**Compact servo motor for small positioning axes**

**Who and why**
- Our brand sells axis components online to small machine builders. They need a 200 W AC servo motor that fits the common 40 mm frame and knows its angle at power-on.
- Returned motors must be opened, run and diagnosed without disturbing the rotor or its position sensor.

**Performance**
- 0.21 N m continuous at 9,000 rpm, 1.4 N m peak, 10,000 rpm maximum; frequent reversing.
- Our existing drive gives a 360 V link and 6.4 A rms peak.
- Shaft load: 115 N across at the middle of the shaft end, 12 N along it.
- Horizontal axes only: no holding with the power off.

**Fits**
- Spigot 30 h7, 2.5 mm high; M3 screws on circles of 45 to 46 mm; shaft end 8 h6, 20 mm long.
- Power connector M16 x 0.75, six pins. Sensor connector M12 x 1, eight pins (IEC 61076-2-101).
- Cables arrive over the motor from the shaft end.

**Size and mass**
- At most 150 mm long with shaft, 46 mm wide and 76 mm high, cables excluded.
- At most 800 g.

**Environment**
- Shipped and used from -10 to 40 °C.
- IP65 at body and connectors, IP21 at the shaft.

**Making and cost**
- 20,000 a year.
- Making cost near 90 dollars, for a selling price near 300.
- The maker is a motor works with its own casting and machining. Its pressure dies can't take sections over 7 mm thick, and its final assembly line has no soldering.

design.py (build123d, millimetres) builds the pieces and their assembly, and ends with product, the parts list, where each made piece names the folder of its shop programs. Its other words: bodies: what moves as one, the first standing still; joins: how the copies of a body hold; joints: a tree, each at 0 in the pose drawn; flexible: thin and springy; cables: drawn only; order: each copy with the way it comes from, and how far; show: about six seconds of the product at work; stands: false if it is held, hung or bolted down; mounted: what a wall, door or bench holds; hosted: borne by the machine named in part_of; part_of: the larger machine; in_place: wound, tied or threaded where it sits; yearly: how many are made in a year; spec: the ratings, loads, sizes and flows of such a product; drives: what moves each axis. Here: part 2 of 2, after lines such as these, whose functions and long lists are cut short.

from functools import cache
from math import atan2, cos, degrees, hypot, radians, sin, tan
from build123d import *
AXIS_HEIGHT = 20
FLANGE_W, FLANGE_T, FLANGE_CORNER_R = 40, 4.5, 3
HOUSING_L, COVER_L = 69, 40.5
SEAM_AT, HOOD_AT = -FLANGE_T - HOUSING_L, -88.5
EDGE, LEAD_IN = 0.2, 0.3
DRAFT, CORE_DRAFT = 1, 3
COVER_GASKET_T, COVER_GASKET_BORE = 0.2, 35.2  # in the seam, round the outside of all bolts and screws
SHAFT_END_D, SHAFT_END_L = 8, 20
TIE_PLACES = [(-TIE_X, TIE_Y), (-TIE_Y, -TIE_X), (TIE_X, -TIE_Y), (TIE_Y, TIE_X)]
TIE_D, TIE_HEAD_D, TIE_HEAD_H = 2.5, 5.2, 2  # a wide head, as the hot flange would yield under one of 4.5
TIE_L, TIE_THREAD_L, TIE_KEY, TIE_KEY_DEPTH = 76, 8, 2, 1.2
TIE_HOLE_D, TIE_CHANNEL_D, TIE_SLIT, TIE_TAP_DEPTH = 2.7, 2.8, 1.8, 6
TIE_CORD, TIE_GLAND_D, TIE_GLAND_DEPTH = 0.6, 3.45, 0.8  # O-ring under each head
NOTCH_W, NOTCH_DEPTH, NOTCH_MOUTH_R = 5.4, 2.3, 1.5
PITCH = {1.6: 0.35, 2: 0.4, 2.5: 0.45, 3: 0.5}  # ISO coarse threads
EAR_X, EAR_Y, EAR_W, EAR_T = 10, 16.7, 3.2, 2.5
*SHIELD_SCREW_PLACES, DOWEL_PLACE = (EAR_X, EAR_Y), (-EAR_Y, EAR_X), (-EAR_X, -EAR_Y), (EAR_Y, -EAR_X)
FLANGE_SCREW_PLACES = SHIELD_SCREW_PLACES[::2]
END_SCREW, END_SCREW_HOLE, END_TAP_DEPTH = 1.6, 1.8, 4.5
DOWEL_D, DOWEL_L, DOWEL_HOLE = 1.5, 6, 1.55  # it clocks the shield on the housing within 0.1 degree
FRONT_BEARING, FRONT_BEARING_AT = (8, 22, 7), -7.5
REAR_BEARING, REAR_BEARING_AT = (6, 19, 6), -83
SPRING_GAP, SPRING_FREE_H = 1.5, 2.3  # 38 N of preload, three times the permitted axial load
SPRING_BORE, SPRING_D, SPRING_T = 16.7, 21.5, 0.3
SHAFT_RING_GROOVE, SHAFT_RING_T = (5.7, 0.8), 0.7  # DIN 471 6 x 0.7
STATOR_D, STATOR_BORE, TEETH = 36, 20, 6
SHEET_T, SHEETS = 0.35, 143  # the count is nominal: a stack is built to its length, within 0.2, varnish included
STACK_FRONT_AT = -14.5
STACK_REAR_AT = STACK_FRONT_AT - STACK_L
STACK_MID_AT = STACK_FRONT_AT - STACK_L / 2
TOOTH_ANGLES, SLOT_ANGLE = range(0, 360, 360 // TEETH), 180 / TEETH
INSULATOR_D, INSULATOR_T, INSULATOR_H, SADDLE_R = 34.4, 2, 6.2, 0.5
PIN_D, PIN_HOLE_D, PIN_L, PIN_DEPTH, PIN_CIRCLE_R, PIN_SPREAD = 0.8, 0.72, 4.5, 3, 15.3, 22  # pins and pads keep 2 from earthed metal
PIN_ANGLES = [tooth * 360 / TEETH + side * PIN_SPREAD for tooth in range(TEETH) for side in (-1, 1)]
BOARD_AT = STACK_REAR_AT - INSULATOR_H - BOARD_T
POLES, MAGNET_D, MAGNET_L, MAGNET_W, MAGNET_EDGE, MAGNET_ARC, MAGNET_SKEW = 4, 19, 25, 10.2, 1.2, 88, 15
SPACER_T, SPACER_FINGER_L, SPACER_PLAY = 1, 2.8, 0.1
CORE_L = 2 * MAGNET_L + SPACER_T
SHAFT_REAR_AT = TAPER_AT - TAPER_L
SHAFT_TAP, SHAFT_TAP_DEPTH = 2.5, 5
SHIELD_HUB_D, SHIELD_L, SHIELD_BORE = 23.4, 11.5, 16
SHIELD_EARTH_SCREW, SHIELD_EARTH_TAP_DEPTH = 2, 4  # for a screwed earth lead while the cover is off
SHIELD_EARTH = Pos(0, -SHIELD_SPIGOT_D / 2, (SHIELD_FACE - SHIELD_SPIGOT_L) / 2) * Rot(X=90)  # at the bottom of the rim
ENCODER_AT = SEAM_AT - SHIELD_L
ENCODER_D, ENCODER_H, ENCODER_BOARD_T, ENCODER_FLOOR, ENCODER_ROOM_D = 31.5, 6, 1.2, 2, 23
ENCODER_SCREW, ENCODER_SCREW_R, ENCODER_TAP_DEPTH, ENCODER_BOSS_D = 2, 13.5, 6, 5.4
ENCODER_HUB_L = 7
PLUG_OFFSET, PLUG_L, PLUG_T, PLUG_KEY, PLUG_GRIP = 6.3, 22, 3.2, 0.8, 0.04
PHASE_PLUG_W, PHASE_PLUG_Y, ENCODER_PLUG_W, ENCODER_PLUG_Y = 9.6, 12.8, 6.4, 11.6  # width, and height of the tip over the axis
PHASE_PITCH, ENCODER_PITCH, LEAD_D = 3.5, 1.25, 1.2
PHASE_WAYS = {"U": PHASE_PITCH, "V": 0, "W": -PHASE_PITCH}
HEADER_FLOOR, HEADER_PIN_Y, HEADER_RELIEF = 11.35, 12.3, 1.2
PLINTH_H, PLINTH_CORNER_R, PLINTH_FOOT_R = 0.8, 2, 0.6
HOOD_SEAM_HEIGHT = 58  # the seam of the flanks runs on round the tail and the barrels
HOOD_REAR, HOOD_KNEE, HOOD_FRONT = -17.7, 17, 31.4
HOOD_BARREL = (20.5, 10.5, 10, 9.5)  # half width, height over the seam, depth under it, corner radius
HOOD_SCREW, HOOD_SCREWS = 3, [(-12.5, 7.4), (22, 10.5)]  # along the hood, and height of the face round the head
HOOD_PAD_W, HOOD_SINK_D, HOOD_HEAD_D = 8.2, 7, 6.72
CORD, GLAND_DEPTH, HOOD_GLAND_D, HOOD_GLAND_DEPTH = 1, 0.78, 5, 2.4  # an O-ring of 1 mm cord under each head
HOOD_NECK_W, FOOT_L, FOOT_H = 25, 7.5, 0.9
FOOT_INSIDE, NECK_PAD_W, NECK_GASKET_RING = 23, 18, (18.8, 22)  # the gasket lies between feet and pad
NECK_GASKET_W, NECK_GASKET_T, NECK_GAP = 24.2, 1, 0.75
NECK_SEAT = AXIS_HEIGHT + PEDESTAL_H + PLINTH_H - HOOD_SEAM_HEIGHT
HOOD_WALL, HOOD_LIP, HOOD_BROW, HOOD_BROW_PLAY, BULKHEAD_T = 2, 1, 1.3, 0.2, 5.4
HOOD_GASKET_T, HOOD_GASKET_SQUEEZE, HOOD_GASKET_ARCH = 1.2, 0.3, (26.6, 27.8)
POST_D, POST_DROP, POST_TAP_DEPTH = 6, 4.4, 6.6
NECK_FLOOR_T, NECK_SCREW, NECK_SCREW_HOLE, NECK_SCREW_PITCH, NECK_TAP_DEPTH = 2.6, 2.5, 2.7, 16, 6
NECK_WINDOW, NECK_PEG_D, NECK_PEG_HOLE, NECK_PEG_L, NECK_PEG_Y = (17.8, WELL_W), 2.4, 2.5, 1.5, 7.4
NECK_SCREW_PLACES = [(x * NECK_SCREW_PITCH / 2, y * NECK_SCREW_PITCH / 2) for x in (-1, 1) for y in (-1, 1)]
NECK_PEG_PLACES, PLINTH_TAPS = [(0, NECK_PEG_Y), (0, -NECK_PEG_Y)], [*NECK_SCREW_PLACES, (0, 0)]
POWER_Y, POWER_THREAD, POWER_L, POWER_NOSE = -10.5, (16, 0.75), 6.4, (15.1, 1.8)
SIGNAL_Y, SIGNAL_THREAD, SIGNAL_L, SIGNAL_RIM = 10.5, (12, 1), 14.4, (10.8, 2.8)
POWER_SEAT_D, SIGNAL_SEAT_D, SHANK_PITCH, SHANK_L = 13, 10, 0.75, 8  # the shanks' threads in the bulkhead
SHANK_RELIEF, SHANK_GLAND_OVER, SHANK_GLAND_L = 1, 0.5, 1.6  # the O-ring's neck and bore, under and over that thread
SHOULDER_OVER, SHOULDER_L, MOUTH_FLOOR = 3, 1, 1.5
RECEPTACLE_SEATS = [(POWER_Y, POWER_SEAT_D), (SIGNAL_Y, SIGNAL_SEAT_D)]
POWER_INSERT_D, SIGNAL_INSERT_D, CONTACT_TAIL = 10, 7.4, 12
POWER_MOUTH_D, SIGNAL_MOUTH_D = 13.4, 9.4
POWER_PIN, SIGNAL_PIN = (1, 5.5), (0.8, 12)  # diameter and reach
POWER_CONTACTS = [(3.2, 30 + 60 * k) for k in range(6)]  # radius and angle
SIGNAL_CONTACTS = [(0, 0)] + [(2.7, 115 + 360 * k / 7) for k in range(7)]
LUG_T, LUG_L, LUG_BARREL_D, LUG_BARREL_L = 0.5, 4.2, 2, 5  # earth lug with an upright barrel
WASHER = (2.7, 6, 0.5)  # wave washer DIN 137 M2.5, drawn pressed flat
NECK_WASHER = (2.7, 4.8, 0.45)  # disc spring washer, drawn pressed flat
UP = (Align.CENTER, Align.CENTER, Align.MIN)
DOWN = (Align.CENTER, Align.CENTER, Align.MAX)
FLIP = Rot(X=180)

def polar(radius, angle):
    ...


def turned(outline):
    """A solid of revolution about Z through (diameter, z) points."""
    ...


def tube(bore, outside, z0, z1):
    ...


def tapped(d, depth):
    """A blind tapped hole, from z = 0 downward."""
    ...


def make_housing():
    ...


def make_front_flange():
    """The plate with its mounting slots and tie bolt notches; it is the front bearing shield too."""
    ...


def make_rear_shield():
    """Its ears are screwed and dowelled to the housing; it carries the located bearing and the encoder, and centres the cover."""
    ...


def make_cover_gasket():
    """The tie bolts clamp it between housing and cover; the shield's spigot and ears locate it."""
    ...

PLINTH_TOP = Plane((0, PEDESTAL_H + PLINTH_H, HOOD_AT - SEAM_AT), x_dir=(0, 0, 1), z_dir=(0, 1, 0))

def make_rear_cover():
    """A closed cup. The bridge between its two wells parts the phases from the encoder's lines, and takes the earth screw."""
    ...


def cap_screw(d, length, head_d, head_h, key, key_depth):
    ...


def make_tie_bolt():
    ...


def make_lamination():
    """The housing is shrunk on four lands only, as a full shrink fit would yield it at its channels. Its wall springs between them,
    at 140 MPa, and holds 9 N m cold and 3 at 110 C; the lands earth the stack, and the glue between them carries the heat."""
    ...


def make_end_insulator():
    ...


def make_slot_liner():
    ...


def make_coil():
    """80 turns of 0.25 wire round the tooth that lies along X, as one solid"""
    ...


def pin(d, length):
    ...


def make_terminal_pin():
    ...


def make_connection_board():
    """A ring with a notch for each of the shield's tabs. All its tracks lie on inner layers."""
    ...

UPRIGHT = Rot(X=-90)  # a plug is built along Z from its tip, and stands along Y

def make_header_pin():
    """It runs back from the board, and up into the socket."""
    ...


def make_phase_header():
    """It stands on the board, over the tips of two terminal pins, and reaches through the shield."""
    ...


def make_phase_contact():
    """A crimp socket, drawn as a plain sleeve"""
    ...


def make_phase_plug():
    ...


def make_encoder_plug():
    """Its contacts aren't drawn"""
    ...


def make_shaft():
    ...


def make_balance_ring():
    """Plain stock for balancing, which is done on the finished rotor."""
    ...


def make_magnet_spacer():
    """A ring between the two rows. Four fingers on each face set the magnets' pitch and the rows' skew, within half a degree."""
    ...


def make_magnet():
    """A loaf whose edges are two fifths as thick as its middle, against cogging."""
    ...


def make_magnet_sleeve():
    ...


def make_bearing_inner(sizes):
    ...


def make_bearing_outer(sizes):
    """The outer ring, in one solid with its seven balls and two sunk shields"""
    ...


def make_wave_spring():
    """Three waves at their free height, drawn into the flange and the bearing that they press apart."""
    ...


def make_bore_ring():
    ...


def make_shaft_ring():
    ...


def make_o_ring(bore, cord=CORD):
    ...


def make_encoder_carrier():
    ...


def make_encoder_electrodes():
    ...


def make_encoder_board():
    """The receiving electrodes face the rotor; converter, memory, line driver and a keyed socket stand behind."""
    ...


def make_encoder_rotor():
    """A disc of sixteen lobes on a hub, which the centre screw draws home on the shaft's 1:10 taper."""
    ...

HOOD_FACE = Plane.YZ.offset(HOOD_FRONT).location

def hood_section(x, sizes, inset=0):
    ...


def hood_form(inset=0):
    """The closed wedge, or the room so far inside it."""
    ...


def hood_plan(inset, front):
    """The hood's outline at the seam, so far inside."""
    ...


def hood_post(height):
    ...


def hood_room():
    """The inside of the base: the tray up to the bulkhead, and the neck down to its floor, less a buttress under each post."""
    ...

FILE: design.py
def make_hood_base():
    """The tray on its square neck, with a rebate for the gasket round its rim."""
    foot = NECK_SEAT + NECK_GAP
    with BuildPart() as base:
        add(hood_form())
        split(bisect_by=Plane.XY, keep=Keep.BOTTOM)
        extrude(hood_plan(HOOD_LIP, HOOD_GASKET_ARCH[1]), HOOD_GASKET_SQUEEZE - HOOD_GASKET_T, mode=Mode.SUBTRACT)
        # bulkhead for the receptacles, stepped for the gasket
        extrude(hood_section(HOOD_FRONT, HOOD_BARREL, HOOD_WALL + 0.05), -BULKHEAD_T - 1)
        extrude(hood_section(HOOD_FRONT, HOOD_BARREL, HOOD_BROW + HOOD_BROW_PLAY), HOOD_GASKET_ARCH[1] - HOOD_FRONT)
        # neck, with a shallow step round each corner of its foot
        with BuildSketch(Plane.XY.offset(foot)):
            RectangleRounded(HOOD_NECK_W, HOOD_NECK_W, 1)
        extrude(amount=-foot - 4, taper=-DRAFT)
        with BuildSketch(Plane.XY.offset(foot)):
            with GridLocations(HOOD_NECK_W, HOOD_NECK_W, 2, 2):
                Rectangle(2 * FOOT_L, 2 * FOOT_L)
            RectangleRounded(HOOD_NECK_W - 2 * EDGE, HOOD_NECK_W - 2 * EDGE, 1, mode=Mode.SUBTRACT)
        extrude(amount=FOOT_H, mode=Mode.SUBTRACT)
        # it stands on its four corners; the gasket shows between them
        with BuildSketch(Plane.XY.offset(foot)):
            RectangleRounded(HOOD_NECK_W - 2 * EDGE, HOOD_NECK_W - 2 * EDGE, 1)
            RectangleRounded(FOOT_INSIDE, FOOT_INSIDE, PLINTH_CORNER_R, mode=Mode.SUBTRACT)
            with PolarLocations(0, 2, angular_range=180):
                Rectangle(HOOD_NECK_W, HOOD_NECK_W - 2 * FOOT_L, mode=Mode.SUBTRACT)
            RectangleRounded(NECK_PAD_W, NECK_PAD_W, 3)  # a pad inside the gasket
        extrude(amount=-NECK_GAP)
        with Locations([(*place, NECK_SEAT - NECK_PEG_L) for place in NECK_PEG_PLACES]):
            add(pin(NECK_PEG_D, NECK_PEG_L + NECK_GAP))  # two pegs locate it
        add(hood_room(), mode=Mode.SUBTRACT)
        # posts for the shell's screws
        for x, top in HOOD_SCREWS:
            with Locations((x, 0, top - POST_DROP)):
                add(hood_post(top - POST_DROP + 2))
                add(tapped(HOOD_SCREW, POST_TAP_DEPTH), mode=Mode.SUBTRACT)
        with Locations((HOOD_FRONT - BULKHEAD_T, 0, HOOD_SCREWS[1][1] - POST_DROP)):
            Cone(1.8, 1.5, HOOD_BARREL[1] - 2, align=DOWN)  # web between the front post and the bulkhead
        with BuildSketch(Plane.XY.offset(NECK_SEAT)):
            RectangleRounded(*NECK_WINDOW, 1.2)
            with Locations(NECK_SCREW_PLACES):
                Circle(NECK_SCREW_HOLE / 2)
        extrude(amount=NECK_FLOOR_T, mode=Mode.SUBTRACT)
        with Locations((0, 0, NECK_SEAT)):
            Box(NECK_GASKET_RING[0], NECK_WINDOW[1], NECK_GAP, align=UP, mode=Mode.SUBTRACT)
        for y, d in RECEPTACLE_SEATS:
            gland = (d + SHANK_GLAND_OVER) / 2
            with Locations(HOOD_FACE * Pos(y, 0)):
                CounterSinkHole(gland, gland + LEAD_IN, SHANK_GLAND_L, counter_sink_angle=90)
                Hole(d / 2, BULKHEAD_T + 1)
    return base.part


def make_hood_shell():
    pad_x, pad_top = HOOD_SCREWS[0]
    with BuildPart() as shell:
        add(hood_form())
        # level pad for the rear screw, which runs out into the slope
        with BuildSketch(Plane.XY.offset(pad_top)):
            with Locations((pad_x + HOOD_PAD_W / 2, 0)):
                SlotCenterToCenter(HOOD_PAD_W, HOOD_PAD_W)
        extrude(amount=-3, taper=-CORE_DRAFT)
        add(hood_form(HOOD_WALL), mode=Mode.SUBTRACT)
        # the brow lies over the base's bulkhead
        extrude(hood_section(HOOD_FRONT, HOOD_BARREL, HOOD_BROW), -BULKHEAD_T, mode=Mode.SUBTRACT)
        split(bisect_by=Plane.XY, keep=Keep.TOP)
        for x, top in HOOD_SCREWS:
            with Locations((x, 0, top - POST_DROP)):
                Cone(POST_D / 2, POST_D / 2 + 1, POST_DROP - 1, align=UP)
            with Locations((x, 0, top)):
                CounterSinkHole(1.7, HOOD_SINK_D / 2, POST_DROP, counter_sink_angle=90)
                Hole(HOOD_GLAND_D / 2, HOOD_GLAND_DEPTH)
    return shell.part


def make_hood_gasket():
    """One closed cord: round the base's rim and over its bulkhead"""
    back, front = HOOD_GASKET_ARCH
    outer, inner = HOOD_LIP + 0.05, HOOD_WALL + 0.05
    with BuildPart() as gasket:
        extrude(hood_section(back, HOOD_BARREL, outer), front - back)
        extrude(hood_section(back, HOOD_BARREL, inner), front - back, mode=Mode.SUBTRACT)
        split(bisect_by=Plane.XY, keep=Keep.TOP)
        with BuildSketch(Plane.XY.offset(HOOD_GASKET_SQUEEZE)):
            add(hood_plan(outer, front))
            add(hood_plan(inner, front), mode=Mode.SUBTRACT)
        extrude(amount=-HOOD_GASKET_T)
    return gasket.part


def make_neck_gasket():
    """A square ring, with a tongue between each two of the neck's feet."""
    inner, outer = NECK_GASKET_RING
    with BuildPart() as gasket:
        with BuildSketch():
            RectangleRounded(outer, outer, PLINTH_CORNER_R)
            with PolarLocations(0, 2, angular_range=180):
                RectangleRounded(NECK_GASKET_W, HOOD_NECK_W - 2 * (FOOT_L + LEAD_IN), 0.5)
            RectangleRounded(inner, inner, 0.5, mode=Mode.SUBTRACT)
        extrude(amount=NECK_GASKET_T)
    return gasket.part


def make_hood_screw():
    """ISO 10642 M3 x 10"""
    with BuildPart() as screw:
        add(turned([(0, -10), (2.4, -10), (HOOD_SCREW, -9.7), (HOOD_SCREW, (HOOD_SCREW - HOOD_HEAD_D) / 2), (HOOD_HEAD_D, 0), (0, 0)]))
        with BuildSketch():
            RegularPolygon(1, 6, major_radius=False)
        extrude(amount=-1.3, mode=Mode.SUBTRACT)
    return screw.part


def receptacle_shell(thread, thread_from, turns, nose, seat_d, insert_d, mouth_d):
    """A threaded shank, a neck for the O-ring, a shoulder, a coupling thread with two spanner flats, and the nose's outline beyond it."""
    (d, pitch), neck, shoulder = thread, seat_d - SHANK_RELIEF, seat_d + SHOULDER_OVER
    # the coupling thread is drawn as rings
    ridges = [(d - depth * pitch, thread_from + (k + step) * pitch) for k in range(turns) for depth, step in ((0, 0), (1.2, 0.42), (0, 0.85))]
    with BuildPart() as shell:
        add(turned([(insert_d, -SHANK_L), (neck, -SHANK_L), (neck, -BULKHEAD_T - SHANK_RELIEF / 2), (seat_d, -BULKHEAD_T),
                    (seat_d, -SHANK_GLAND_L), (neck, -SHANK_GLAND_L), (neck, 0), (d, 0), *ridges, *nose,
                    (mouth_d, nose[-1][1]), (mouth_d, MOUTH_FLOOR), (insert_d, MOUTH_FLOOR)]))
        with PolarLocations(d / 2, 2):
            Box(1.3 * pitch, d, nose[0][1], align=UP, mode=Mode.SUBTRACT)
        add(tube(neck, shoulder, 0, SHOULDER_L))
    return shell.part


def make_power_receptacle():
    nose_d, nose_l = POWER_NOSE
    nose = [(nose_d, POWER_L - nose_l), (nose_d, POWER_L - EDGE), (nose_d - 2 * EDGE, POWER_L)]
    return receptacle_shell(POWER_THREAD, 2.2, 3, nose, POWER_SEAT_D, POWER_INSERT_D, POWER_MOUTH_D)


def make_signal_receptacle():
    rim_d, rim_l = SIGNAL_RIM
    return receptacle_shell(SIGNAL_THREAD, 4.4, 7, [(rim_d, SIGNAL_L - rim_l)], SIGNAL_SEAT_D, SIGNAL_INSERT_D, SIGNAL_MOUTH_D)


def make_contact(d, reach):
    """A pin whose tail is crimped on its lead, and whose collar latches in the insert."""
    with BuildPart() as contact:
        with Locations((0, 0, -CONTACT_TAIL)):
            add(pin(d, CONTACT_TAIL + reach))
        add(tube(0, d + 0.4, -SHANK_L / 2, -SHANK_L / 4))
    return contact.part


def receptacle_insert(d, front, contacts, contact, key_r, key_l):
    """It is caught between the shell's inner shoulder and a bead behind the shank."""
    with BuildPart() as insert:
        add(turned([(0, -SHANK_L - 1), (d, -SHANK_L - 1), (d + 0.8, -SHANK_L), (d, -SHANK_L), (d, MOUTH_FLOOR), *front]))
        with Locations((0, key_r, MOUTH_FLOOR)):
            Box(1.4, 0.8, key_l, align=UP)  # coding key
        with Locations([polar(*place) for place in contacts]):
            add(contact, mode=Mode.SUBTRACT)
    return insert.part


def make_power_insert():
    front = [(POWER_MOUTH_D, MOUTH_FLOOR), (POWER_MOUTH_D, 2.2), (0, 2.2)]
    return receptacle_insert(POWER_INSERT_D, front, POWER_CONTACTS, make_contact(*POWER_PIN), 6.2, 4.5)


def make_signal_insert():
    rim_d, rim_l = SIGNAL_RIM
    front = [(SIGNAL_MOUTH_D, MOUTH_FLOOR), (SIGNAL_MOUTH_D, SIGNAL_L - rim_l), (rim_d, SIGNAL_L - rim_l),
             (rim_d, SIGNAL_L - 0.8), (rim_d - 0.4, SIGNAL_L), (8.3, SIGNAL_L), (8.3, 6), (0, 6)]
    return receptacle_insert(SIGNAL_INSERT_D, front, SIGNAL_CONTACTS, make_contact(*SIGNAL_PIN), 3.9, 11.5)


def make_earth_lug():
    with BuildPart() as lug:
        with BuildSketch():
            Circle(2.5)
            SlotCenterPoint((LUG_L / 2, 0), (LUG_L, 0), LUG_BARREL_D)
            Circle(1.35, mode=Mode.SUBTRACT)
        extrude(amount=LUG_T)
        with Locations((LUG_L, 0)):
            add(tube(LUG_BARREL_D - 2 * LUG_T, LUG_BARREL_D, LUG_T, LUG_BARREL_L))
    return lug.part


# ---------------------------------------------------------------- places


def on_axis(at, turn=0):
    """A piece's Z along the shaft, its origin at that station."""
    return Plane.YZ.offset(at).location * Pos(0, AXIS_HEIGHT) * Rot(Z=turn)


def point(place, *local):
    return list((place * Pos(*local)).position)


HOOD = Pos(HOOD_AT, 0, HOOD_SEAM_HEIGHT)
POWER = HOOD * HOOD_FACE * Pos(POWER_Y, 0)
SIGNAL = HOOD * HOOD_FACE * Pos(SIGNAL_Y, 0)
EARTH = HOOD * Pos(Z=NECK_SEAT) * Rot(Z=-90)
PHASE_PLUG = on_axis(HOOD_AT + PLUG_OFFSET) * Pos(0, PHASE_PLUG_Y) * UPRIGHT
ENCODER_PLUG = on_axis(HOOD_AT - PLUG_OFFSET) * Pos(0, ENCODER_PLUG_Y) * UPRIGHT
MAGNET_PLACES = [(STACK_MID_AT + row * (MAGNET_L + SPACER_T) / 2, pole * 360 / POLES + row * MAGNET_SKEW / 2)
                 for row in (1, -1) for pole in range(POLES)]

if __name__ == "__main__":
    lamination, insulator, liner, coil = make_lamination(), make_end_insulator(), make_slot_liner(), make_coil()
    terminal, magnet, balance_ring, tie_bolt = make_terminal_pin(), make_magnet(), make_balance_ring(), make_tie_bolt()
    encoder_screw, neck_screw, hood_screw = cap_screw(2, 12, 3.8, 2, 1.5, 1.1), cap_screw(2.5, 8, 4.5, 2.5, 2, 1.4), make_hood_screw()
    power_contact, signal_contact = make_contact(*POWER_PIN), make_contact(*SIGNAL_PIN)
    tie_ring, hood_ring = make_o_ring(TIE_D, TIE_CORD), make_o_ring(HOOD_SCREW)
    end_screw, header_pin, phase_contact = cap_screw(END_SCREW, 6, 3, 1.6, 1.5, 0.9), make_header_pin(), make_phase_contact()
    neck_washer = tube(*NECK_WASHER[:2], 0, NECK_WASHER[2])
    assembly = Compound(children=[
        on_axis(SEAM_AT) * make_housing(),  # Housing-1
        on_axis(0) * make_front_flange(),  # Front flange-1
        on_axis(SEAM_AT) * make_rear_shield(),  # Rear shield-1
        on_axis(SEAM_AT) * make_rear_cover(),  # Rear cover-1
        *[on_axis(-NOTCH_DEPTH) * Pos(*place) * tie_bolt for place in TIE_PLACES],  # Tie bolt
        *[on_axis(-NOTCH_DEPTH - TIE_GLAND_DEPTH / 2) * Pos(*place) * tie_ring for place in TIE_PLACES],  # Tie bolt O-ring
        on_axis(SEAM_AT - COVER_GASKET_T) * make_cover_gasket(),  # Cover gasket-1
        on_axis(SEAM_AT - EAR_T) * Pos(*DOWEL_PLACE) * pin(DOWEL_D, DOWEL_L),  # Shield dowel-1
        *[on_axis(SEAM_AT - EAR_T) * Pos(*place) * FLIP * end_screw for place in SHIELD_SCREW_PLACES],  # End screw
        *[on_axis(EAR_T - FLANGE_T) * Pos(*place) * end_screw for place in FLANGE_SCREW_PLACES],  # End screw
        *[on_axis(STACK_REAR_AT + k * SHEET_T) * lamination for k in range(SHEETS)],  # Stator lamination
        on_axis(STACK_FRONT_AT) * insulator,  # End insulator-1
        on_axis(STACK_REAR_AT) * FLIP * insulator,  # End insulator-2
        *[on_axis(STACK_MID_AT, angle + SLOT_ANGLE) * liner for angle in TOOTH_ANGLES],  # Slot liner
        *[on_axis(STACK_MID_AT, angle) * coil for angle in TOOTH_ANGLES],  # Stator winding
        *[on_axis(STACK_REAR_AT - INSULATOR_H + PIN_DEPTH - PIN_L, angle) * Pos(PIN_CIRCLE_R, 0) * terminal for angle in PIN_ANGLES],  # Terminal pin
        on_axis(BOARD_AT) * make_connection_board(),  # Connection board-1
        on_axis(BOARD_AT) * make_phase_header(),  # Phase header-1
        *[on_axis(BOARD_AT) * Pos(x, HEADER_PIN_Y) * header_pin for x in PHASE_WAYS.values()],  # Phase header pin
        PHASE_PLUG * make_phase_plug(),  # Phase plug-1
        *[PHASE_PLUG * Pos(x, 0) * phase_contact for x in PHASE_WAYS.values()],  # Phase plug contact
        on_axis(0) * make_shaft(),  # Shaft-1
        on_axis(STACK_MID_AT) * make_magnet_spacer(),  # Magnet spacer-1
        *[on_axis(*place) * magnet for place in MAGNET_PLACES],  # Rotor magnet
        on_axis(STACK_MID_AT + CORE_L / 2) * balance_ring,  # Balance ring-1
        on_axis(STACK_MID_AT - CORE_L / 2) * FLIP * balance_ring,  # Balance ring-2
        on_axis(STACK_MID_AT) * make_magnet_sleeve(),  # Magnet sleeve-1
        on_axis(FRONT_BEARING_AT) * make_bearing_inner(FRONT_BEARING),  # Front bearing inner ring-1
        on_axis(FRONT_BEARING_AT) * make_bearing_outer(FRONT_BEARING),  # Front bearing outer ring-1
        on_axis(REAR_BEARING_AT) * make_bearing_inner(REAR_BEARING),  # Rear bearing inner ring-1
        on_axis(REAR_BEARING_AT) * make_bearing_outer(REAR_BEARING),  # Rear bearing outer ring-1
        on_axis(FRONT_BEARING_AT + FRONT_BEARING[2] + SPRING_GAP / 2) * make_wave_spring(),  # Wave spring-1
        on_axis(REAR_BEARING_AT + REAR_BEARING[2]) * make_bore_ring(),  # Bore circlip-1
        on_axis(REAR_BEARING_AT - SHAFT_RING_T) * make_shaft_ring(),  # Shaft circlip-1
        on_axis(ENCODER_AT) * make_encoder_carrier(),  # Encoder carrier-1
        on_axis(ENCODER_AT) * make_encoder_electrodes(),  # Encoder electrodes-1
        on_axis(ENCODER_AT) * make_encoder_board(),  # Encoder board-1
        on_axis(ENCODER_AT) * make_encoder_rotor(),  # Encoder rotor-1
        ENCODER_PLUG * make_encoder_plug(),  # Encoder plug-1
        *[on_axis(ENCODER_AT - ENCODER_H - ENCODER_BOARD_T, angle) * Pos(ENCODER_SCREW_R, 0) * FLIP * encoder_screw for angle in (0, 180)],  # Encoder screw
        on_axis(ENCODER_AT - ENCODER_HUB_L) * FLIP * cap_screw(2.5, 6, 4.5, 2.5, 2, 1.4),  # Centre screw-1
        HOOD * Pos(Z=NECK_SEAT) * make_neck_gasket(),  # Neck gasket-1
        HOOD * make_hood_base(),  # Hood base-1
        *[HOOD * Pos(*place, NECK_SEAT + NECK_FLOOR_T) * neck_washer for place in NECK_SCREW_PLACES],  # Neck washer
        *[HOOD * Pos(*place, NECK_SEAT + NECK_FLOOR_T + NECK_WASHER[2]) * neck_screw for place in NECK_SCREW_PLACES],  # Neck screw
        EARTH * make_earth_lug(),  # Earth lug-1
        EARTH * Pos(Z=LUG_T) * tube(*WASHER[:2], 0, WASHER[2]),  # Earth washer-1
        EARTH * Pos(Z=LUG_T + WASHER[2]) * cap_screw(2.5, 6, 4.5, 2.5, 2, 1.4),  # Earth screw-1
        POWER * make_power_receptacle(),  # Power receptacle-1
        POWER * make_power_insert(),  # Power insert-1
        *[POWER * Pos(*polar(*place)) * power_contact for place in POWER_CONTACTS],  # Power contact
        POWER * Pos(Z=-SHANK_GLAND_L / 2) * make_o_ring(POWER_SEAT_D - SHANK_RELIEF),  # Power O-ring-1
        SIGNAL * make_signal_receptacle(),  # Signal receptacle-1
        SIGNAL * make_signal_insert(),  # Signal insert-1
        *[SIGNAL * Pos(*polar(*place)) * signal_contact for place in SIGNAL_CONTACTS],  # Signal contact
        SIGNAL * Pos(Z=-SHANK_GLAND_L / 2) * make_o_ring(SIGNAL_SEAT_D - SHANK_RELIEF),  # Signal O-ring-1
        HOOD * make_hood_gasket(),  # Hood gasket-1
        HOOD * make_hood_shell(),  # Hood shell-1
        *[HOOD * Pos(x, 0, top - HOOD_GLAND_DEPTH + GLAND_DEPTH / 2) * hood_ring for x, top in HOOD_SCREWS],  # Hood screw O-ring
        *[HOOD * Pos(x, 0, top - (HOOD_SINK_D - HOOD_HEAD_D) / 2) * hood_screw for x, top in HOOD_SCREWS],  # Hood screw
    ])


def copies(piece, count):
    return [f"{piece}-{k + 1}" for k in range(count)]


def step(what, way, travel):
    return {"put": what if isinstance(what, list) else [what], "from": way, "travel": travel}


def thread(male, d, start, end, pitch=None):
    return {"male": male, "d": d, "pitch": pitch or PITCH[d], "from": list(start), "to": list(end)}


def tapped_at(place, d, depth):
    return thread(False, d, point(place, 0, 0, 0), point(place, 0, 0, -depth))


def shank_thread(d):
    return thread(True, d, (0, 0, -SHANK_GLAND_L), (0, 0, -BULKHEAD_T), SHANK_PITCH)


FRONT, REAR, ABOVE, BELOW = [1, 0, 0], [-1, 0, 0], [0, 0, 1], [0, 0, -1]
LEFT, RIGHT = [0, 1, 0], [0, -1, 0]  # seen from behind


def contact_tail(receptacle, place):
    return ["frame", point(receptacle, *polar(*place), -CONTACT_TAIL), FRONT]


def in_hood(x, y, z, way):
    return ["frame", point(HOOD, x, y, z), way]


def phase_lead(phase, contact, loop_x, loop_z, colour):
    """From the plug, round a loop that lets the plug be lifted out, and forward to its pin."""
    y, (across, _) = PHASE_WAYS[phase], polar(*POWER_CONTACTS[contact])
    side = min(POWER_Y + across, y - 9)
    return {"d": LEAD_D, "finish": f"{colour} plastic", "through": [
        ["frame", point(PHASE_PLUG, y, 0, PLUG_L), ABOVE], in_hood(loop_x + 4.5, y, loop_z, REAR),
        in_hood(loop_x, (y + side) / 2, loop_z, RIGHT), in_hood(loop_x + 4.5, side, loop_z, FRONT), contact_tail(POWER, POWER_CONTACTS[contact])]}


def earth_lead():
    """The longest lead in the hood, so that it is the last to be pulled; it is green and yellow"""
    return {"d": LEAD_D, "finish": "green plastic", "through": [
        ["frame", point(EARTH, LUG_L, 0, LUG_BARREL_L), ABOVE], in_hood(-6, -4.8, -1.5, REAR), in_hood(-10, -4.8, -1, REAR),
        in_hood(-14, -8.8, 0, RIGHT), in_hood(-10, -12.8, 0, FRONT), in_hood(4, -12, -2.5, FRONT), contact_tail(POWER, POWER_CONTACTS[3])]}


def encoder_lead(way, contact, colour):
    """From the plug's two rows of four, round the free side of the hood and forward to its pin."""
    column, row = divmod(way, 2)
    x, y, z = (0.5 - row) * ENCODER_PITCH, (1.5 - column) * ENCODER_PITCH, 0.8 * column
    return {"d": 0.7, "finish": f"{colour} plastic", "through": [
        ["frame", point(ENCODER_PLUG, y, -x, PLUG_L), ABOVE], in_hood(x - PLUG_OFFSET - 1, 8, z, LEFT),
        in_hood(-2, 13 - x, z, FRONT), contact_tail(SIGNAL, SIGNAL_CONTACTS[contact])]}


SHEET_COPIES, MAGNET_COPIES = copies("Stator lamination", SHEETS), copies("Rotor magnet", 2 * POLES)
COIL_COPIES, LINER_COPIES, PIN_COPIES = copies("Stator winding", TEETH), copies("Slot liner", TEETH), copies("Terminal pin", 2 * TEETH)
POWER_UNIT = ["Power receptacle-1", "Power insert-1", *copies("Power contact", len(POWER_CONTACTS))]
SIGNAL_UNIT = ["Signal receptacle-1", "Signal insert-1", *copies("Signal contact", len(SIGNAL_CONTACTS))]
ENCODER = "capacitive absolute single-turn kit encoder, 16 sin/cos periods, RS-485, 7-12 V 50 mA, 12000 rpm"
POWER_PLUG = "screw-in panel connector M16 x 0.75, shank M13 x 0.75, positionable insert, 6 crimp pins, 630 V 7 A, IP65"
SIGNAL_PLUG = "screw-in panel connector M12 x 1, A-coded, shank M10 x 0.75, positionable insert, 8 crimp pins, 30 V 2 A, IP65"
HEADER = "raised side-entry board header, keyed, 3 ways, 3.5 mm pitch, 600 V 7 A"
HEADER_PLUG = "keyed crimp plug with long grip and friction lock, 3 ways, 3.5 mm pitch, 600 V 7 A"
HEADER_PIN_COPIES, END_SCREW_COPIES = copies("Phase header pin", 3), copies("End screw", 5)
SILVER, SATIN = "#c4c5c7 aluminium", "#c4c5c7 nickel"

product = {
    "name": "AC servo motor, 40 mm flange, 200 W",
    "yearly": 20000,
    "pieces": {
        "Housing": {"folder": "housing", "material": "aluminium 6063-T6", "finish": SILVER, "threads": [
            *[tapped_at(Pos(*place) * FLIP, END_SCREW, END_TAP_DEPTH) for place in SHIELD_SCREW_PLACES],
            *[tapped_at(Pos(*place, HOUSING_L), END_SCREW, END_TAP_DEPTH) for place in FLANGE_SCREW_PLACES]]},
        "Front flange": {"folder": "front_flange", "material": "aluminium A380", "finish": SILVER},
        "Rear shield": {"folder": "rear_shield", "material": "aluminium A380", "finish": "aluminium", "threads": [
            tapped_at(SHIELD_EARTH, SHIELD_EARTH_SCREW, SHIELD_EARTH_TAP_DEPTH),
            *[tapped_at(Pos(side * ENCODER_SCREW_R, 0, -SHIELD_L) * FLIP, ENCODER_SCREW, ENCODER_TAP_DEPTH) for side in (1, -1)]]},
        "Rear cover": {"folder": "rear_cover", "material": "aluminium A356", "finish": SILVER, "threads": [
            *[tapped_at(Pos(*place, -COVER_GASKET_T), TIE_D, TIE_TAP_DEPTH) for place in TIE_PLACES],
            *[tapped_at(PLINTH_TOP.location * Pos(*place), NECK_SCREW, NECK_TAP_DEPTH) for place in PLINTH_TAPS]]},
        # its paint is a nitrile sealing lacquer, 0.025 on each face
        "Cover gasket": {"folder": "cover_gasket", "material": "steel DC01", "finish": "grey paint"},
        "Tie bolt": {"folder": "tie_bolt", "material": "bolt steel 23MnB4", "finish": "zinc steel",
                     "threads": [thread(True, TIE_D, (0, 0, TIE_THREAD_L - TIE_L), (0, 0, -TIE_L))]},
        # strip to EN 10106, insulated on both faces with bonding varnish
        "Stator lamination": {"folder": "stator_lamination", "material": "electrical steel M270-35A", "finish": "steel"},
        # it lies against the class F winding; the grade is UL 94 V0 without additives
        "End insulator": {"folder": "end_insulator", "material": "PPS-GF40", "finish": "black plastic"},
        "Slot liner": {"bought": "class F slot laminate 0.2, polyester film between aramid papers, cut and folded", "finish": "white plastic", "grams": 0.25},
        "Connection board": {"folder": "connection_board", "material": "FR4", "finish": "green plastic"},
        "Shaft": {"folder": "shaft", "material": "steel C45", "finish": "steel",
                  "threads": [tapped_at(Pos(Z=SHAFT_REAR_AT) * FLIP, SHAFT_TAP, SHAFT_TAP_DEPTH)]},
        "Magnet spacer": {"folder": "magnet_spacer", "material": "PBT-GF30 V0", "finish": "black plastic"},
        "Balance ring": {"folder": "balance_ring", "material": "brass C360", "finish": "brass"},
        "Hood base": {"folder": "hood_base", "material": "zinc", "finish": SATIN, "threads": [
            *[tapped_at(Pos(x, 0, top - POST_DROP), HOOD_SCREW, POST_TAP_DEPTH) for x, top in HOOD_SCREWS],
            *[thread(False, d, point(HOOD_FACE, y, 0, -SHANK_GLAND_L), point(HOOD_FACE, y, 0, -BULKHEAD_T), SHANK_PITCH) for y, d in RECEPTACLE_SEATS]]},
        "Hood shell": {"folder": "hood_shell", "material": "zinc", "finish": SATIN},
        "Hood gasket": {"folder": "hood_gasket", "material": "rubber NBR", "finish": "black rubber"},
        "Neck gasket": {"folder": "neck_gasket", "material": "rubber NBR", "finish": "black rubber"},
        "Stator winding": {"bought": "enamelled copper wire 0.25, class F, 80 turns wound on the tooth, 3.6 ohm", "material": "copper", "finish": "copper", "grams": 4.7},
        # drawn without its knurl
        "Terminal pin": {"bought": "knurled terminal pin 0.8 x 4.5, tinned bronze", "material": "phosphor bronze", "finish": "tin", "grams": 0.02},
        "Rotor magnet": {"bought": "NdFeB N48SH arc magnet 25 x 10.2 x 3, nickel plated", "finish": "nickel", "grams": 5.3},
        "Magnet sleeve": {"bought": "glass-fibre epoxy banding tape 0.2, wound on and cured", "finish": "#d9cf9e plastic", "grams": 1.2},
        "Front bearing inner ring": {"bought": "BEARING 608 2Z C3", "grams": 4},
        "Front bearing outer ring": {"bought": "BEARING 608 2Z C3", "grams": 8},
        "Rear bearing inner ring": {"bought": "BEARING 626 2Z C3", "grams": 2.5},
        "Rear bearing outer ring": {"bought": "BEARING 626 2Z C3", "grams": 6},
        "Wave spring": {"bought": f"wave spring for a 22 bearing seat, {SPRING_D} x {SPRING_BORE} x {SPRING_T}, {SPRING_FREE_H} free, 48 N/mm",
                        "material": "spring steel", "finish": "blackened steel", "grams": 0.35, "flexible": True},
        "Bore circlip": {"bought": "circlip DIN 472 19 x 1", "material": "spring steel", "finish": "blackened steel", "grams": 0.8, "flexible": True},
        "Shaft circlip": {"bought": "circlip DIN 471 6 x 0.7", "material": "spring steel", "finish": "blackened steel", "grams": 0.1, "flexible": True},
        # drawn without its three grooves, whose ridges grip a drilled hole
        "Shield dowel": {"bought": "half-length grooved pin ISO 8745 1.5 x 6", "finish": "steel", "grams": 0.1},
        "Tie bolt O-ring": {"bought": "ORING 2.5x0.6", "material": "rubber NBR"},
        "Hood screw O-ring": {"bought": "ORING 3x1", "material": "rubber NBR"},
        "Power O-ring": {"bought": "ORING 12x1", "material": "rubber NBR"},
        "Signal O-ring": {"bought": "ORING 9x1", "material": "rubber NBR"},
        "Encoder carrier": {"bought": ENCODER, "finish": "black plastic", "grams": 5},
        "Encoder electrodes": {"bought": ENCODER, "finish": "green plastic", "grams": 1},
        "Encoder board": {"bought": ENCODER, "finish": "green plastic", "grams": 4},
        "Encoder rotor": {"bought": ENCODER, "finish": "steel", "grams": 4},
        "Encoder plug": {"bought": "keyed crimp plug with long grip and friction lock, 2 x 4 ways, 1.25 mm pitch", "finish": "white plastic", "grams": 0.6},
        "Phase header": {"bought": HEADER, "finish": "black plastic", "grams": 0.8},
        "Phase header pin": {"bought": HEADER, "material": "phosphor bronze", "finish": "tin", "grams": 0.07},
        "Phase plug": {"bought": HEADER_PLUG, "finish": "black plastic", "grams": 0.8},
        "Phase plug contact": {"bought": HEADER_PLUG, "material": "phosphor bronze", "finish": "tin", "grams": 0.15},
        "End screw": {"bought": "ISO4762 M1.6x6 with locking patch"},
        "Neck washer": {"bought": "serrated disc spring washer M2.5, 4.8 x 2.7 x 0.45, 0.6 free", "material": "spring steel", "finish": "zinc steel", "grams": 0.04},
        "Encoder screw": {"bought": "ISO4762 M2x12 with locking patch"},
        "Centre screw": {"bought": "ISO4762 M2.5x6 with locking patch"},
        "Neck screw": {"bought": "ISO4762 M2.5x8 with locking patch"},
        "Earth screw": {"bought": "ISO4762 M2.5x6"},
        "Earth washer": {"bought": "DIN137 M2.5"},
        "Hood screw": {"bought": "ISO10642 M3x10 with locking patch", "finish": "zinc steel"},
        "Earth lug": {"bought": "ring terminal 2.5-0.5, angled 90 degrees, tinned copper", "material": "copper", "finish": "tin", "grams": 0.2},
        "Power receptacle": {"bought": POWER_PLUG, "material": "brass C360", "finish": "chrome", "grams": 7,
                             "hosted": True, "threads": [shank_thread(POWER_SEAT_D), thread(True, POWER_THREAD[0], (0, 0, 0), (0, 0, 4.5), POWER_THREAD[1])]},
        "Power insert": {"bought": POWER_PLUG, "finish": "black plastic", "grams": 1.4},
        "Power contact": {"bought": POWER_PLUG, "finish": "gold", "grams": 0.15},
        "Signal receptacle": {"bought": SIGNAL_PLUG, "material": "brass C360", "finish": "chrome", "grams": 6,
                              "hosted": True, "threads": [shank_thread(SIGNAL_SEAT_D), thread(True, SIGNAL_THREAD[0], (0, 0, 4.4), (0, 0, 11.4), SIGNAL_THREAD[1])]},
        "Signal insert": {"bought": SIGNAL_PLUG, "finish": "black plastic", "grams": 1.4},
        "Signal contact": {"bought": SIGNAL_PLUG, "finish": "gold", "grams": 0.1},
    },
    "bodies": {
        "frame": ["Housing-1"],
        "rotor": ["Shaft-1", "Magnet spacer-1", *MAGNET_COPIES, *copies("Balance ring", 2), "Magnet sleeve-1", "Front bearing inner ring-1",
                  "Rear bearing inner ring-1", "Shaft circlip-1", "Encoder rotor-1", "Centre screw-1"],
    },
    "joins": [
        # the sheets are baked into a stack, which is keyed, shrunk and bonded in the housing; resin sets the winding and coats the board
        *[[a, b, "glue"] for a, b in zip(SHEET_COPIES, SHEET_COPIES[1:])],
        *[[sheet, "Housing-1", "glue"] for sheet in SHEET_COPIES],
        *[[coil_copy, liner_copy, "glue"] for coil_copy, liner_copy in zip(COIL_COPIES, LINER_COPIES)],
        *[[coil_copy, end, "glue"] for coil_copy in COIL_COPIES for end in copies("End insulator", 2)],
        ["End insulator-1", SHEET_COPIES[-1], "glue"],
        ["End insulator-2", SHEET_COPIES[0], "glue"],
        *[[pin_copy, "End insulator-2", "press"] for pin_copy in PIN_COPIES],
        *[[pin_copy, COIL_COPIES[k // 2], "solder"] for k, pin_copy in enumerate(PIN_COPIES)],
        *[[pin_copy, "Connection board-1", "solder"] for pin_copy in PIN_COPIES + HEADER_PIN_COPIES],
        ["Magnet spacer-1", "Shaft-1", "glue"],
        *[[ring, "Shaft-1", "glue"] for ring in copies("Balance ring", 2)],
        *[[magnet_copy, "Shaft-1", "glue"] for magnet_copy in MAGNET_COPIES],
        # the sleeve's resin bonds it to the magnets too
        *[["Magnet sleeve-1", ring, "glue"] for ring in copies("Balance ring", 2)],
        ["Front bearing inner ring-1", "Shaft-1", "press"],
        ["Rear bearing inner ring-1", "Shaft-1", "press"],
        # retaining compound keeps the located ring from creeping in the warm aluminium, and holds the encoder's gap
        ["Rear bearing outer ring-1", "Rear shield-1", "glue"],
        ["Encoder rotor-1", "Shaft-1", "press"],
        ["Shield dowel-1", "Housing-1", "press"],
        ["Encoder plug-1", "Encoder board-1", "press"],
        ["Phase plug-1", "Phase header-1", "press"],
        ["Power insert-1", "Power receptacle-1", "press"],
        ["Signal insert-1", "Signal receptacle-1", "press"],
    ],

    "joints": [{"name": "shaft", "type": "hinge", "on": "frame", "moves": "rotor", "at": [0, 0, AXIS_HEIGHT], "axis": FRONT}],
    # Cold, 160 turns a phase give 16.6 V per 1000 rpm, 14.4 ohm and 7.1 mH between phases, 0.36 N m at 1.3 A and 1.76 at 6.4 A.
    "drives": [{"joint": "shaft", "by": ["Stator winding-1", "Rotor magnet-1"], "rated": 0.21, "peak": 1.4, "speed": 60000, "brake": False}],
    # Supply, all from the drive in the cabinet, which also holds the fuses, the overload model and the stop circuit:
    #   U, V, W    360 V link, 1 A rated, 6.4 A peak: power receptacle, three dual-wall 600 V leads of 0.35 mm2, keyed plug, header, board, coils in star
    #   earth      power receptacle, ring lug under its own screw and washer on the cover's bare aluminium; from there the four tie bolts
    #              (1 milliohm together) bond flange, housing and stack, and the neck screws' serrated spring washers bond the hood
    #   encoder    7 to 12 V, 50 mA: signal receptacle, eight leads (supply, ground, sine, cosine and RS-485 pairs), keyed plug
    "cables": [
        phase_lead("U", 0, -1, 4.4, "brown"),
        phase_lead("V", 1, -2, 3, "black"),
        phase_lead("W", 2, -3, 1.6, "blue"),
        earth_lead(),
        *[encoder_lead(way, contact, colour) for way, (contact, colour) in enumerate(
            [(4, "red"), (5, "blue"), (3, "white"), (0, "brown"), (2, "pink"), (6, "black"), (1, "grey"), (7, "yellow")])],
    ],
    "order": [
        {"group": "board", "steps": [{"put": ["Phase header-1", *HEADER_PIN_COPIES]}, step("Connection board-1", FRONT, 10)]},
        {"group": "stator", "steps": [
            {"put": SHEET_COPIES[:1]},
            *[step(sheet, FRONT, 5) for sheet in SHEET_COPIES[1:]],
            step(LINER_COPIES, FRONT, 60),
            step("End insulator-1", FRONT, 10),
            step("End insulator-2", REAR, 10),
            step(PIN_COPIES, REAR, 10),
            {"put": COIL_COPIES, "in_place": "wound"},
            step("@board", REAR, 10)]},
        {"group": "rotor", "steps": [
            {"put": ["Shaft-1"]},
            step("Magnet spacer-1", REAR, 60),
            step("Balance ring-1", FRONT, 40),
            step("Balance ring-2", REAR, 35),
            *[step(magnet_copy, [0, *polar(1, angle)], 15) for magnet_copy, (_, angle) in zip(MAGNET_COPIES, MAGNET_PLACES)],
            # the magnets go on unmagnetised; once its sleeve has cured, the rotor is balanced to G2.5 (0.33 g mm) by drilling
            # the two rings where the balancing machine asks, and is then magnetised
            {"put": ["Magnet sleeve-1"], "in_place": "wound"},
            step(["Front bearing inner ring-1", "Front bearing outer ring-1"], FRONT, 35)]},
        {"group": "shield", "steps": [
            {"put": ["Rear shield-1"]},
            step(["Rear bearing inner ring-1", "Rear bearing outer ring-1"], FRONT, 20),
            step("Bore circlip-1", FRONT, 15)]},
        {"group": "earth", "steps": [{"put": ["Earth screw-1"]}, step("Earth washer-1", BELOW, 10)]},
        *[{"group": f"neck {k}", "steps": [{"put": [f"Neck screw-{k}"]}, step(f"Neck washer-{k}", BELOW, 10)]} for k in range(1, 5)],
        # each receptacle comes as a tested harness, whose plug and lug pass through its hole; it is screwed in with thread locker,
        # and its insert is then turned until the coding key is at the top
        {"group": "power", "steps": [{"put": POWER_UNIT}, step("Power O-ring-1", REAR, 15)]},
        {"group": "signal", "steps": [{"put": SIGNAL_UNIT}, step("Signal O-ring-1", REAR, 15)]},
        {"group": "hood", "steps": [{"put": ["Hood base-1"]}, step("@power", FRONT, 20), step("@signal", FRONT, 20)]},
        {"put": ["Housing-1"]},
        step("Shield dowel-1", REAR, 10),
        step("@stator", REAR, 75),  # wetted with epoxy, into the housing at 150 C, which then clears the lands by 0.05
        step("@shield", REAR, 20),
        step(END_SCREW_COPIES[:3], REAR, 20),
        step("@rotor", FRONT, 95),  # on a guide, with the rear bearing's inner ring backed through the shield's bore
        step("Shaft circlip-1", REAR, 15),
        step("Wave spring-1", FRONT, 30),
        step("Front flange-1", FRONT, 35),  # on anaerobic flange sealant, whose film isn't drawn
        step(END_SCREW_COPIES[3:], FRONT, 30),
        step(["Encoder carrier-1", "Encoder electrodes-1", "Encoder board-1", "Encoder rotor-1"], REAR, 15),
        step("Centre screw-1", REAR, 15),
        step(copies("Encoder screw", 2), REAR, 20),  # the motor runs as it is now: the rotor is locked with current, and its angle written to the encoder
        step("Cover gasket-1", REAR, 30),
        step("Rear cover-1", REAR, 30),
        step(copies("Tie bolt O-ring", 4), FRONT, 30),
        step(copies("Tie bolt", 4), FRONT, 105),  # with thread locker, to 0.4 N m: 800 N each
        step("Neck gasket-1", ABOVE, 10),
        step("@hood", ABOVE, 15),
        *[step(f"@neck {k}", ABOVE, 30) for k in range(1, 5)],  # 400 N each: 12 MPa on the zinc's feet and pad, and 0.07 of spring in a washer
        step("Earth lug-1", ABOVE, 25),
        step("@earth", ABOVE, 30),
        step(["Phase plug-1", *copies("Phase plug contact", 3)], ABOVE, 40),
        step("Encoder plug-1", ABOVE, 40),
        step("Hood gasket-1", ABOVE, 15),
        step("Hood shell-1", ABOVE, 15),
        step(copies("Hood screw O-ring", 2), ABOVE, 10),
        step(copies("Hood screw", 2), ABOVE, 15),
    ],
    "show": [{"move": {"shaft": 90}, "seconds": 0.8}, {"move": {"shaft": 270}, "seconds": 1},
             {"move": {"shaft": 0}, "seconds": 1.2}, {"move": {"shaft": 1440}, "seconds": 3, "steady": True}],
    "stands": False,
    "mounted": ["Front flange-1"],  # most of the heat leaves this way, into the machine
    "part_of": "positioning axis",
    "spec": {
        "size": [134, 41, 68.5], "grams": 700, "volts": 360, "watts": 200,
        "ip": 21,  # that of the shaft gap; body and connectors are IP65
        "mates": [["Front flange-1", "PCD 45"], ["Power receptacle-1", "M16x0.75"], ["Signal receptacle-1", "M12x1"]],
        "loads": [{"on": "Shaft-1", "newtons": 115, "way": [0, 0, -1], "at": [SHAFT_END_L / 2, 0, AXIS_HEIGHT]},
                  {"on": "Shaft-1", "newtons": 12, "way": REAR, "at": [SHAFT_END_L, 0, AXIS_HEIGHT]},
                  {"joint": "shaft", "newton_metres": 1.4}],
    },
}
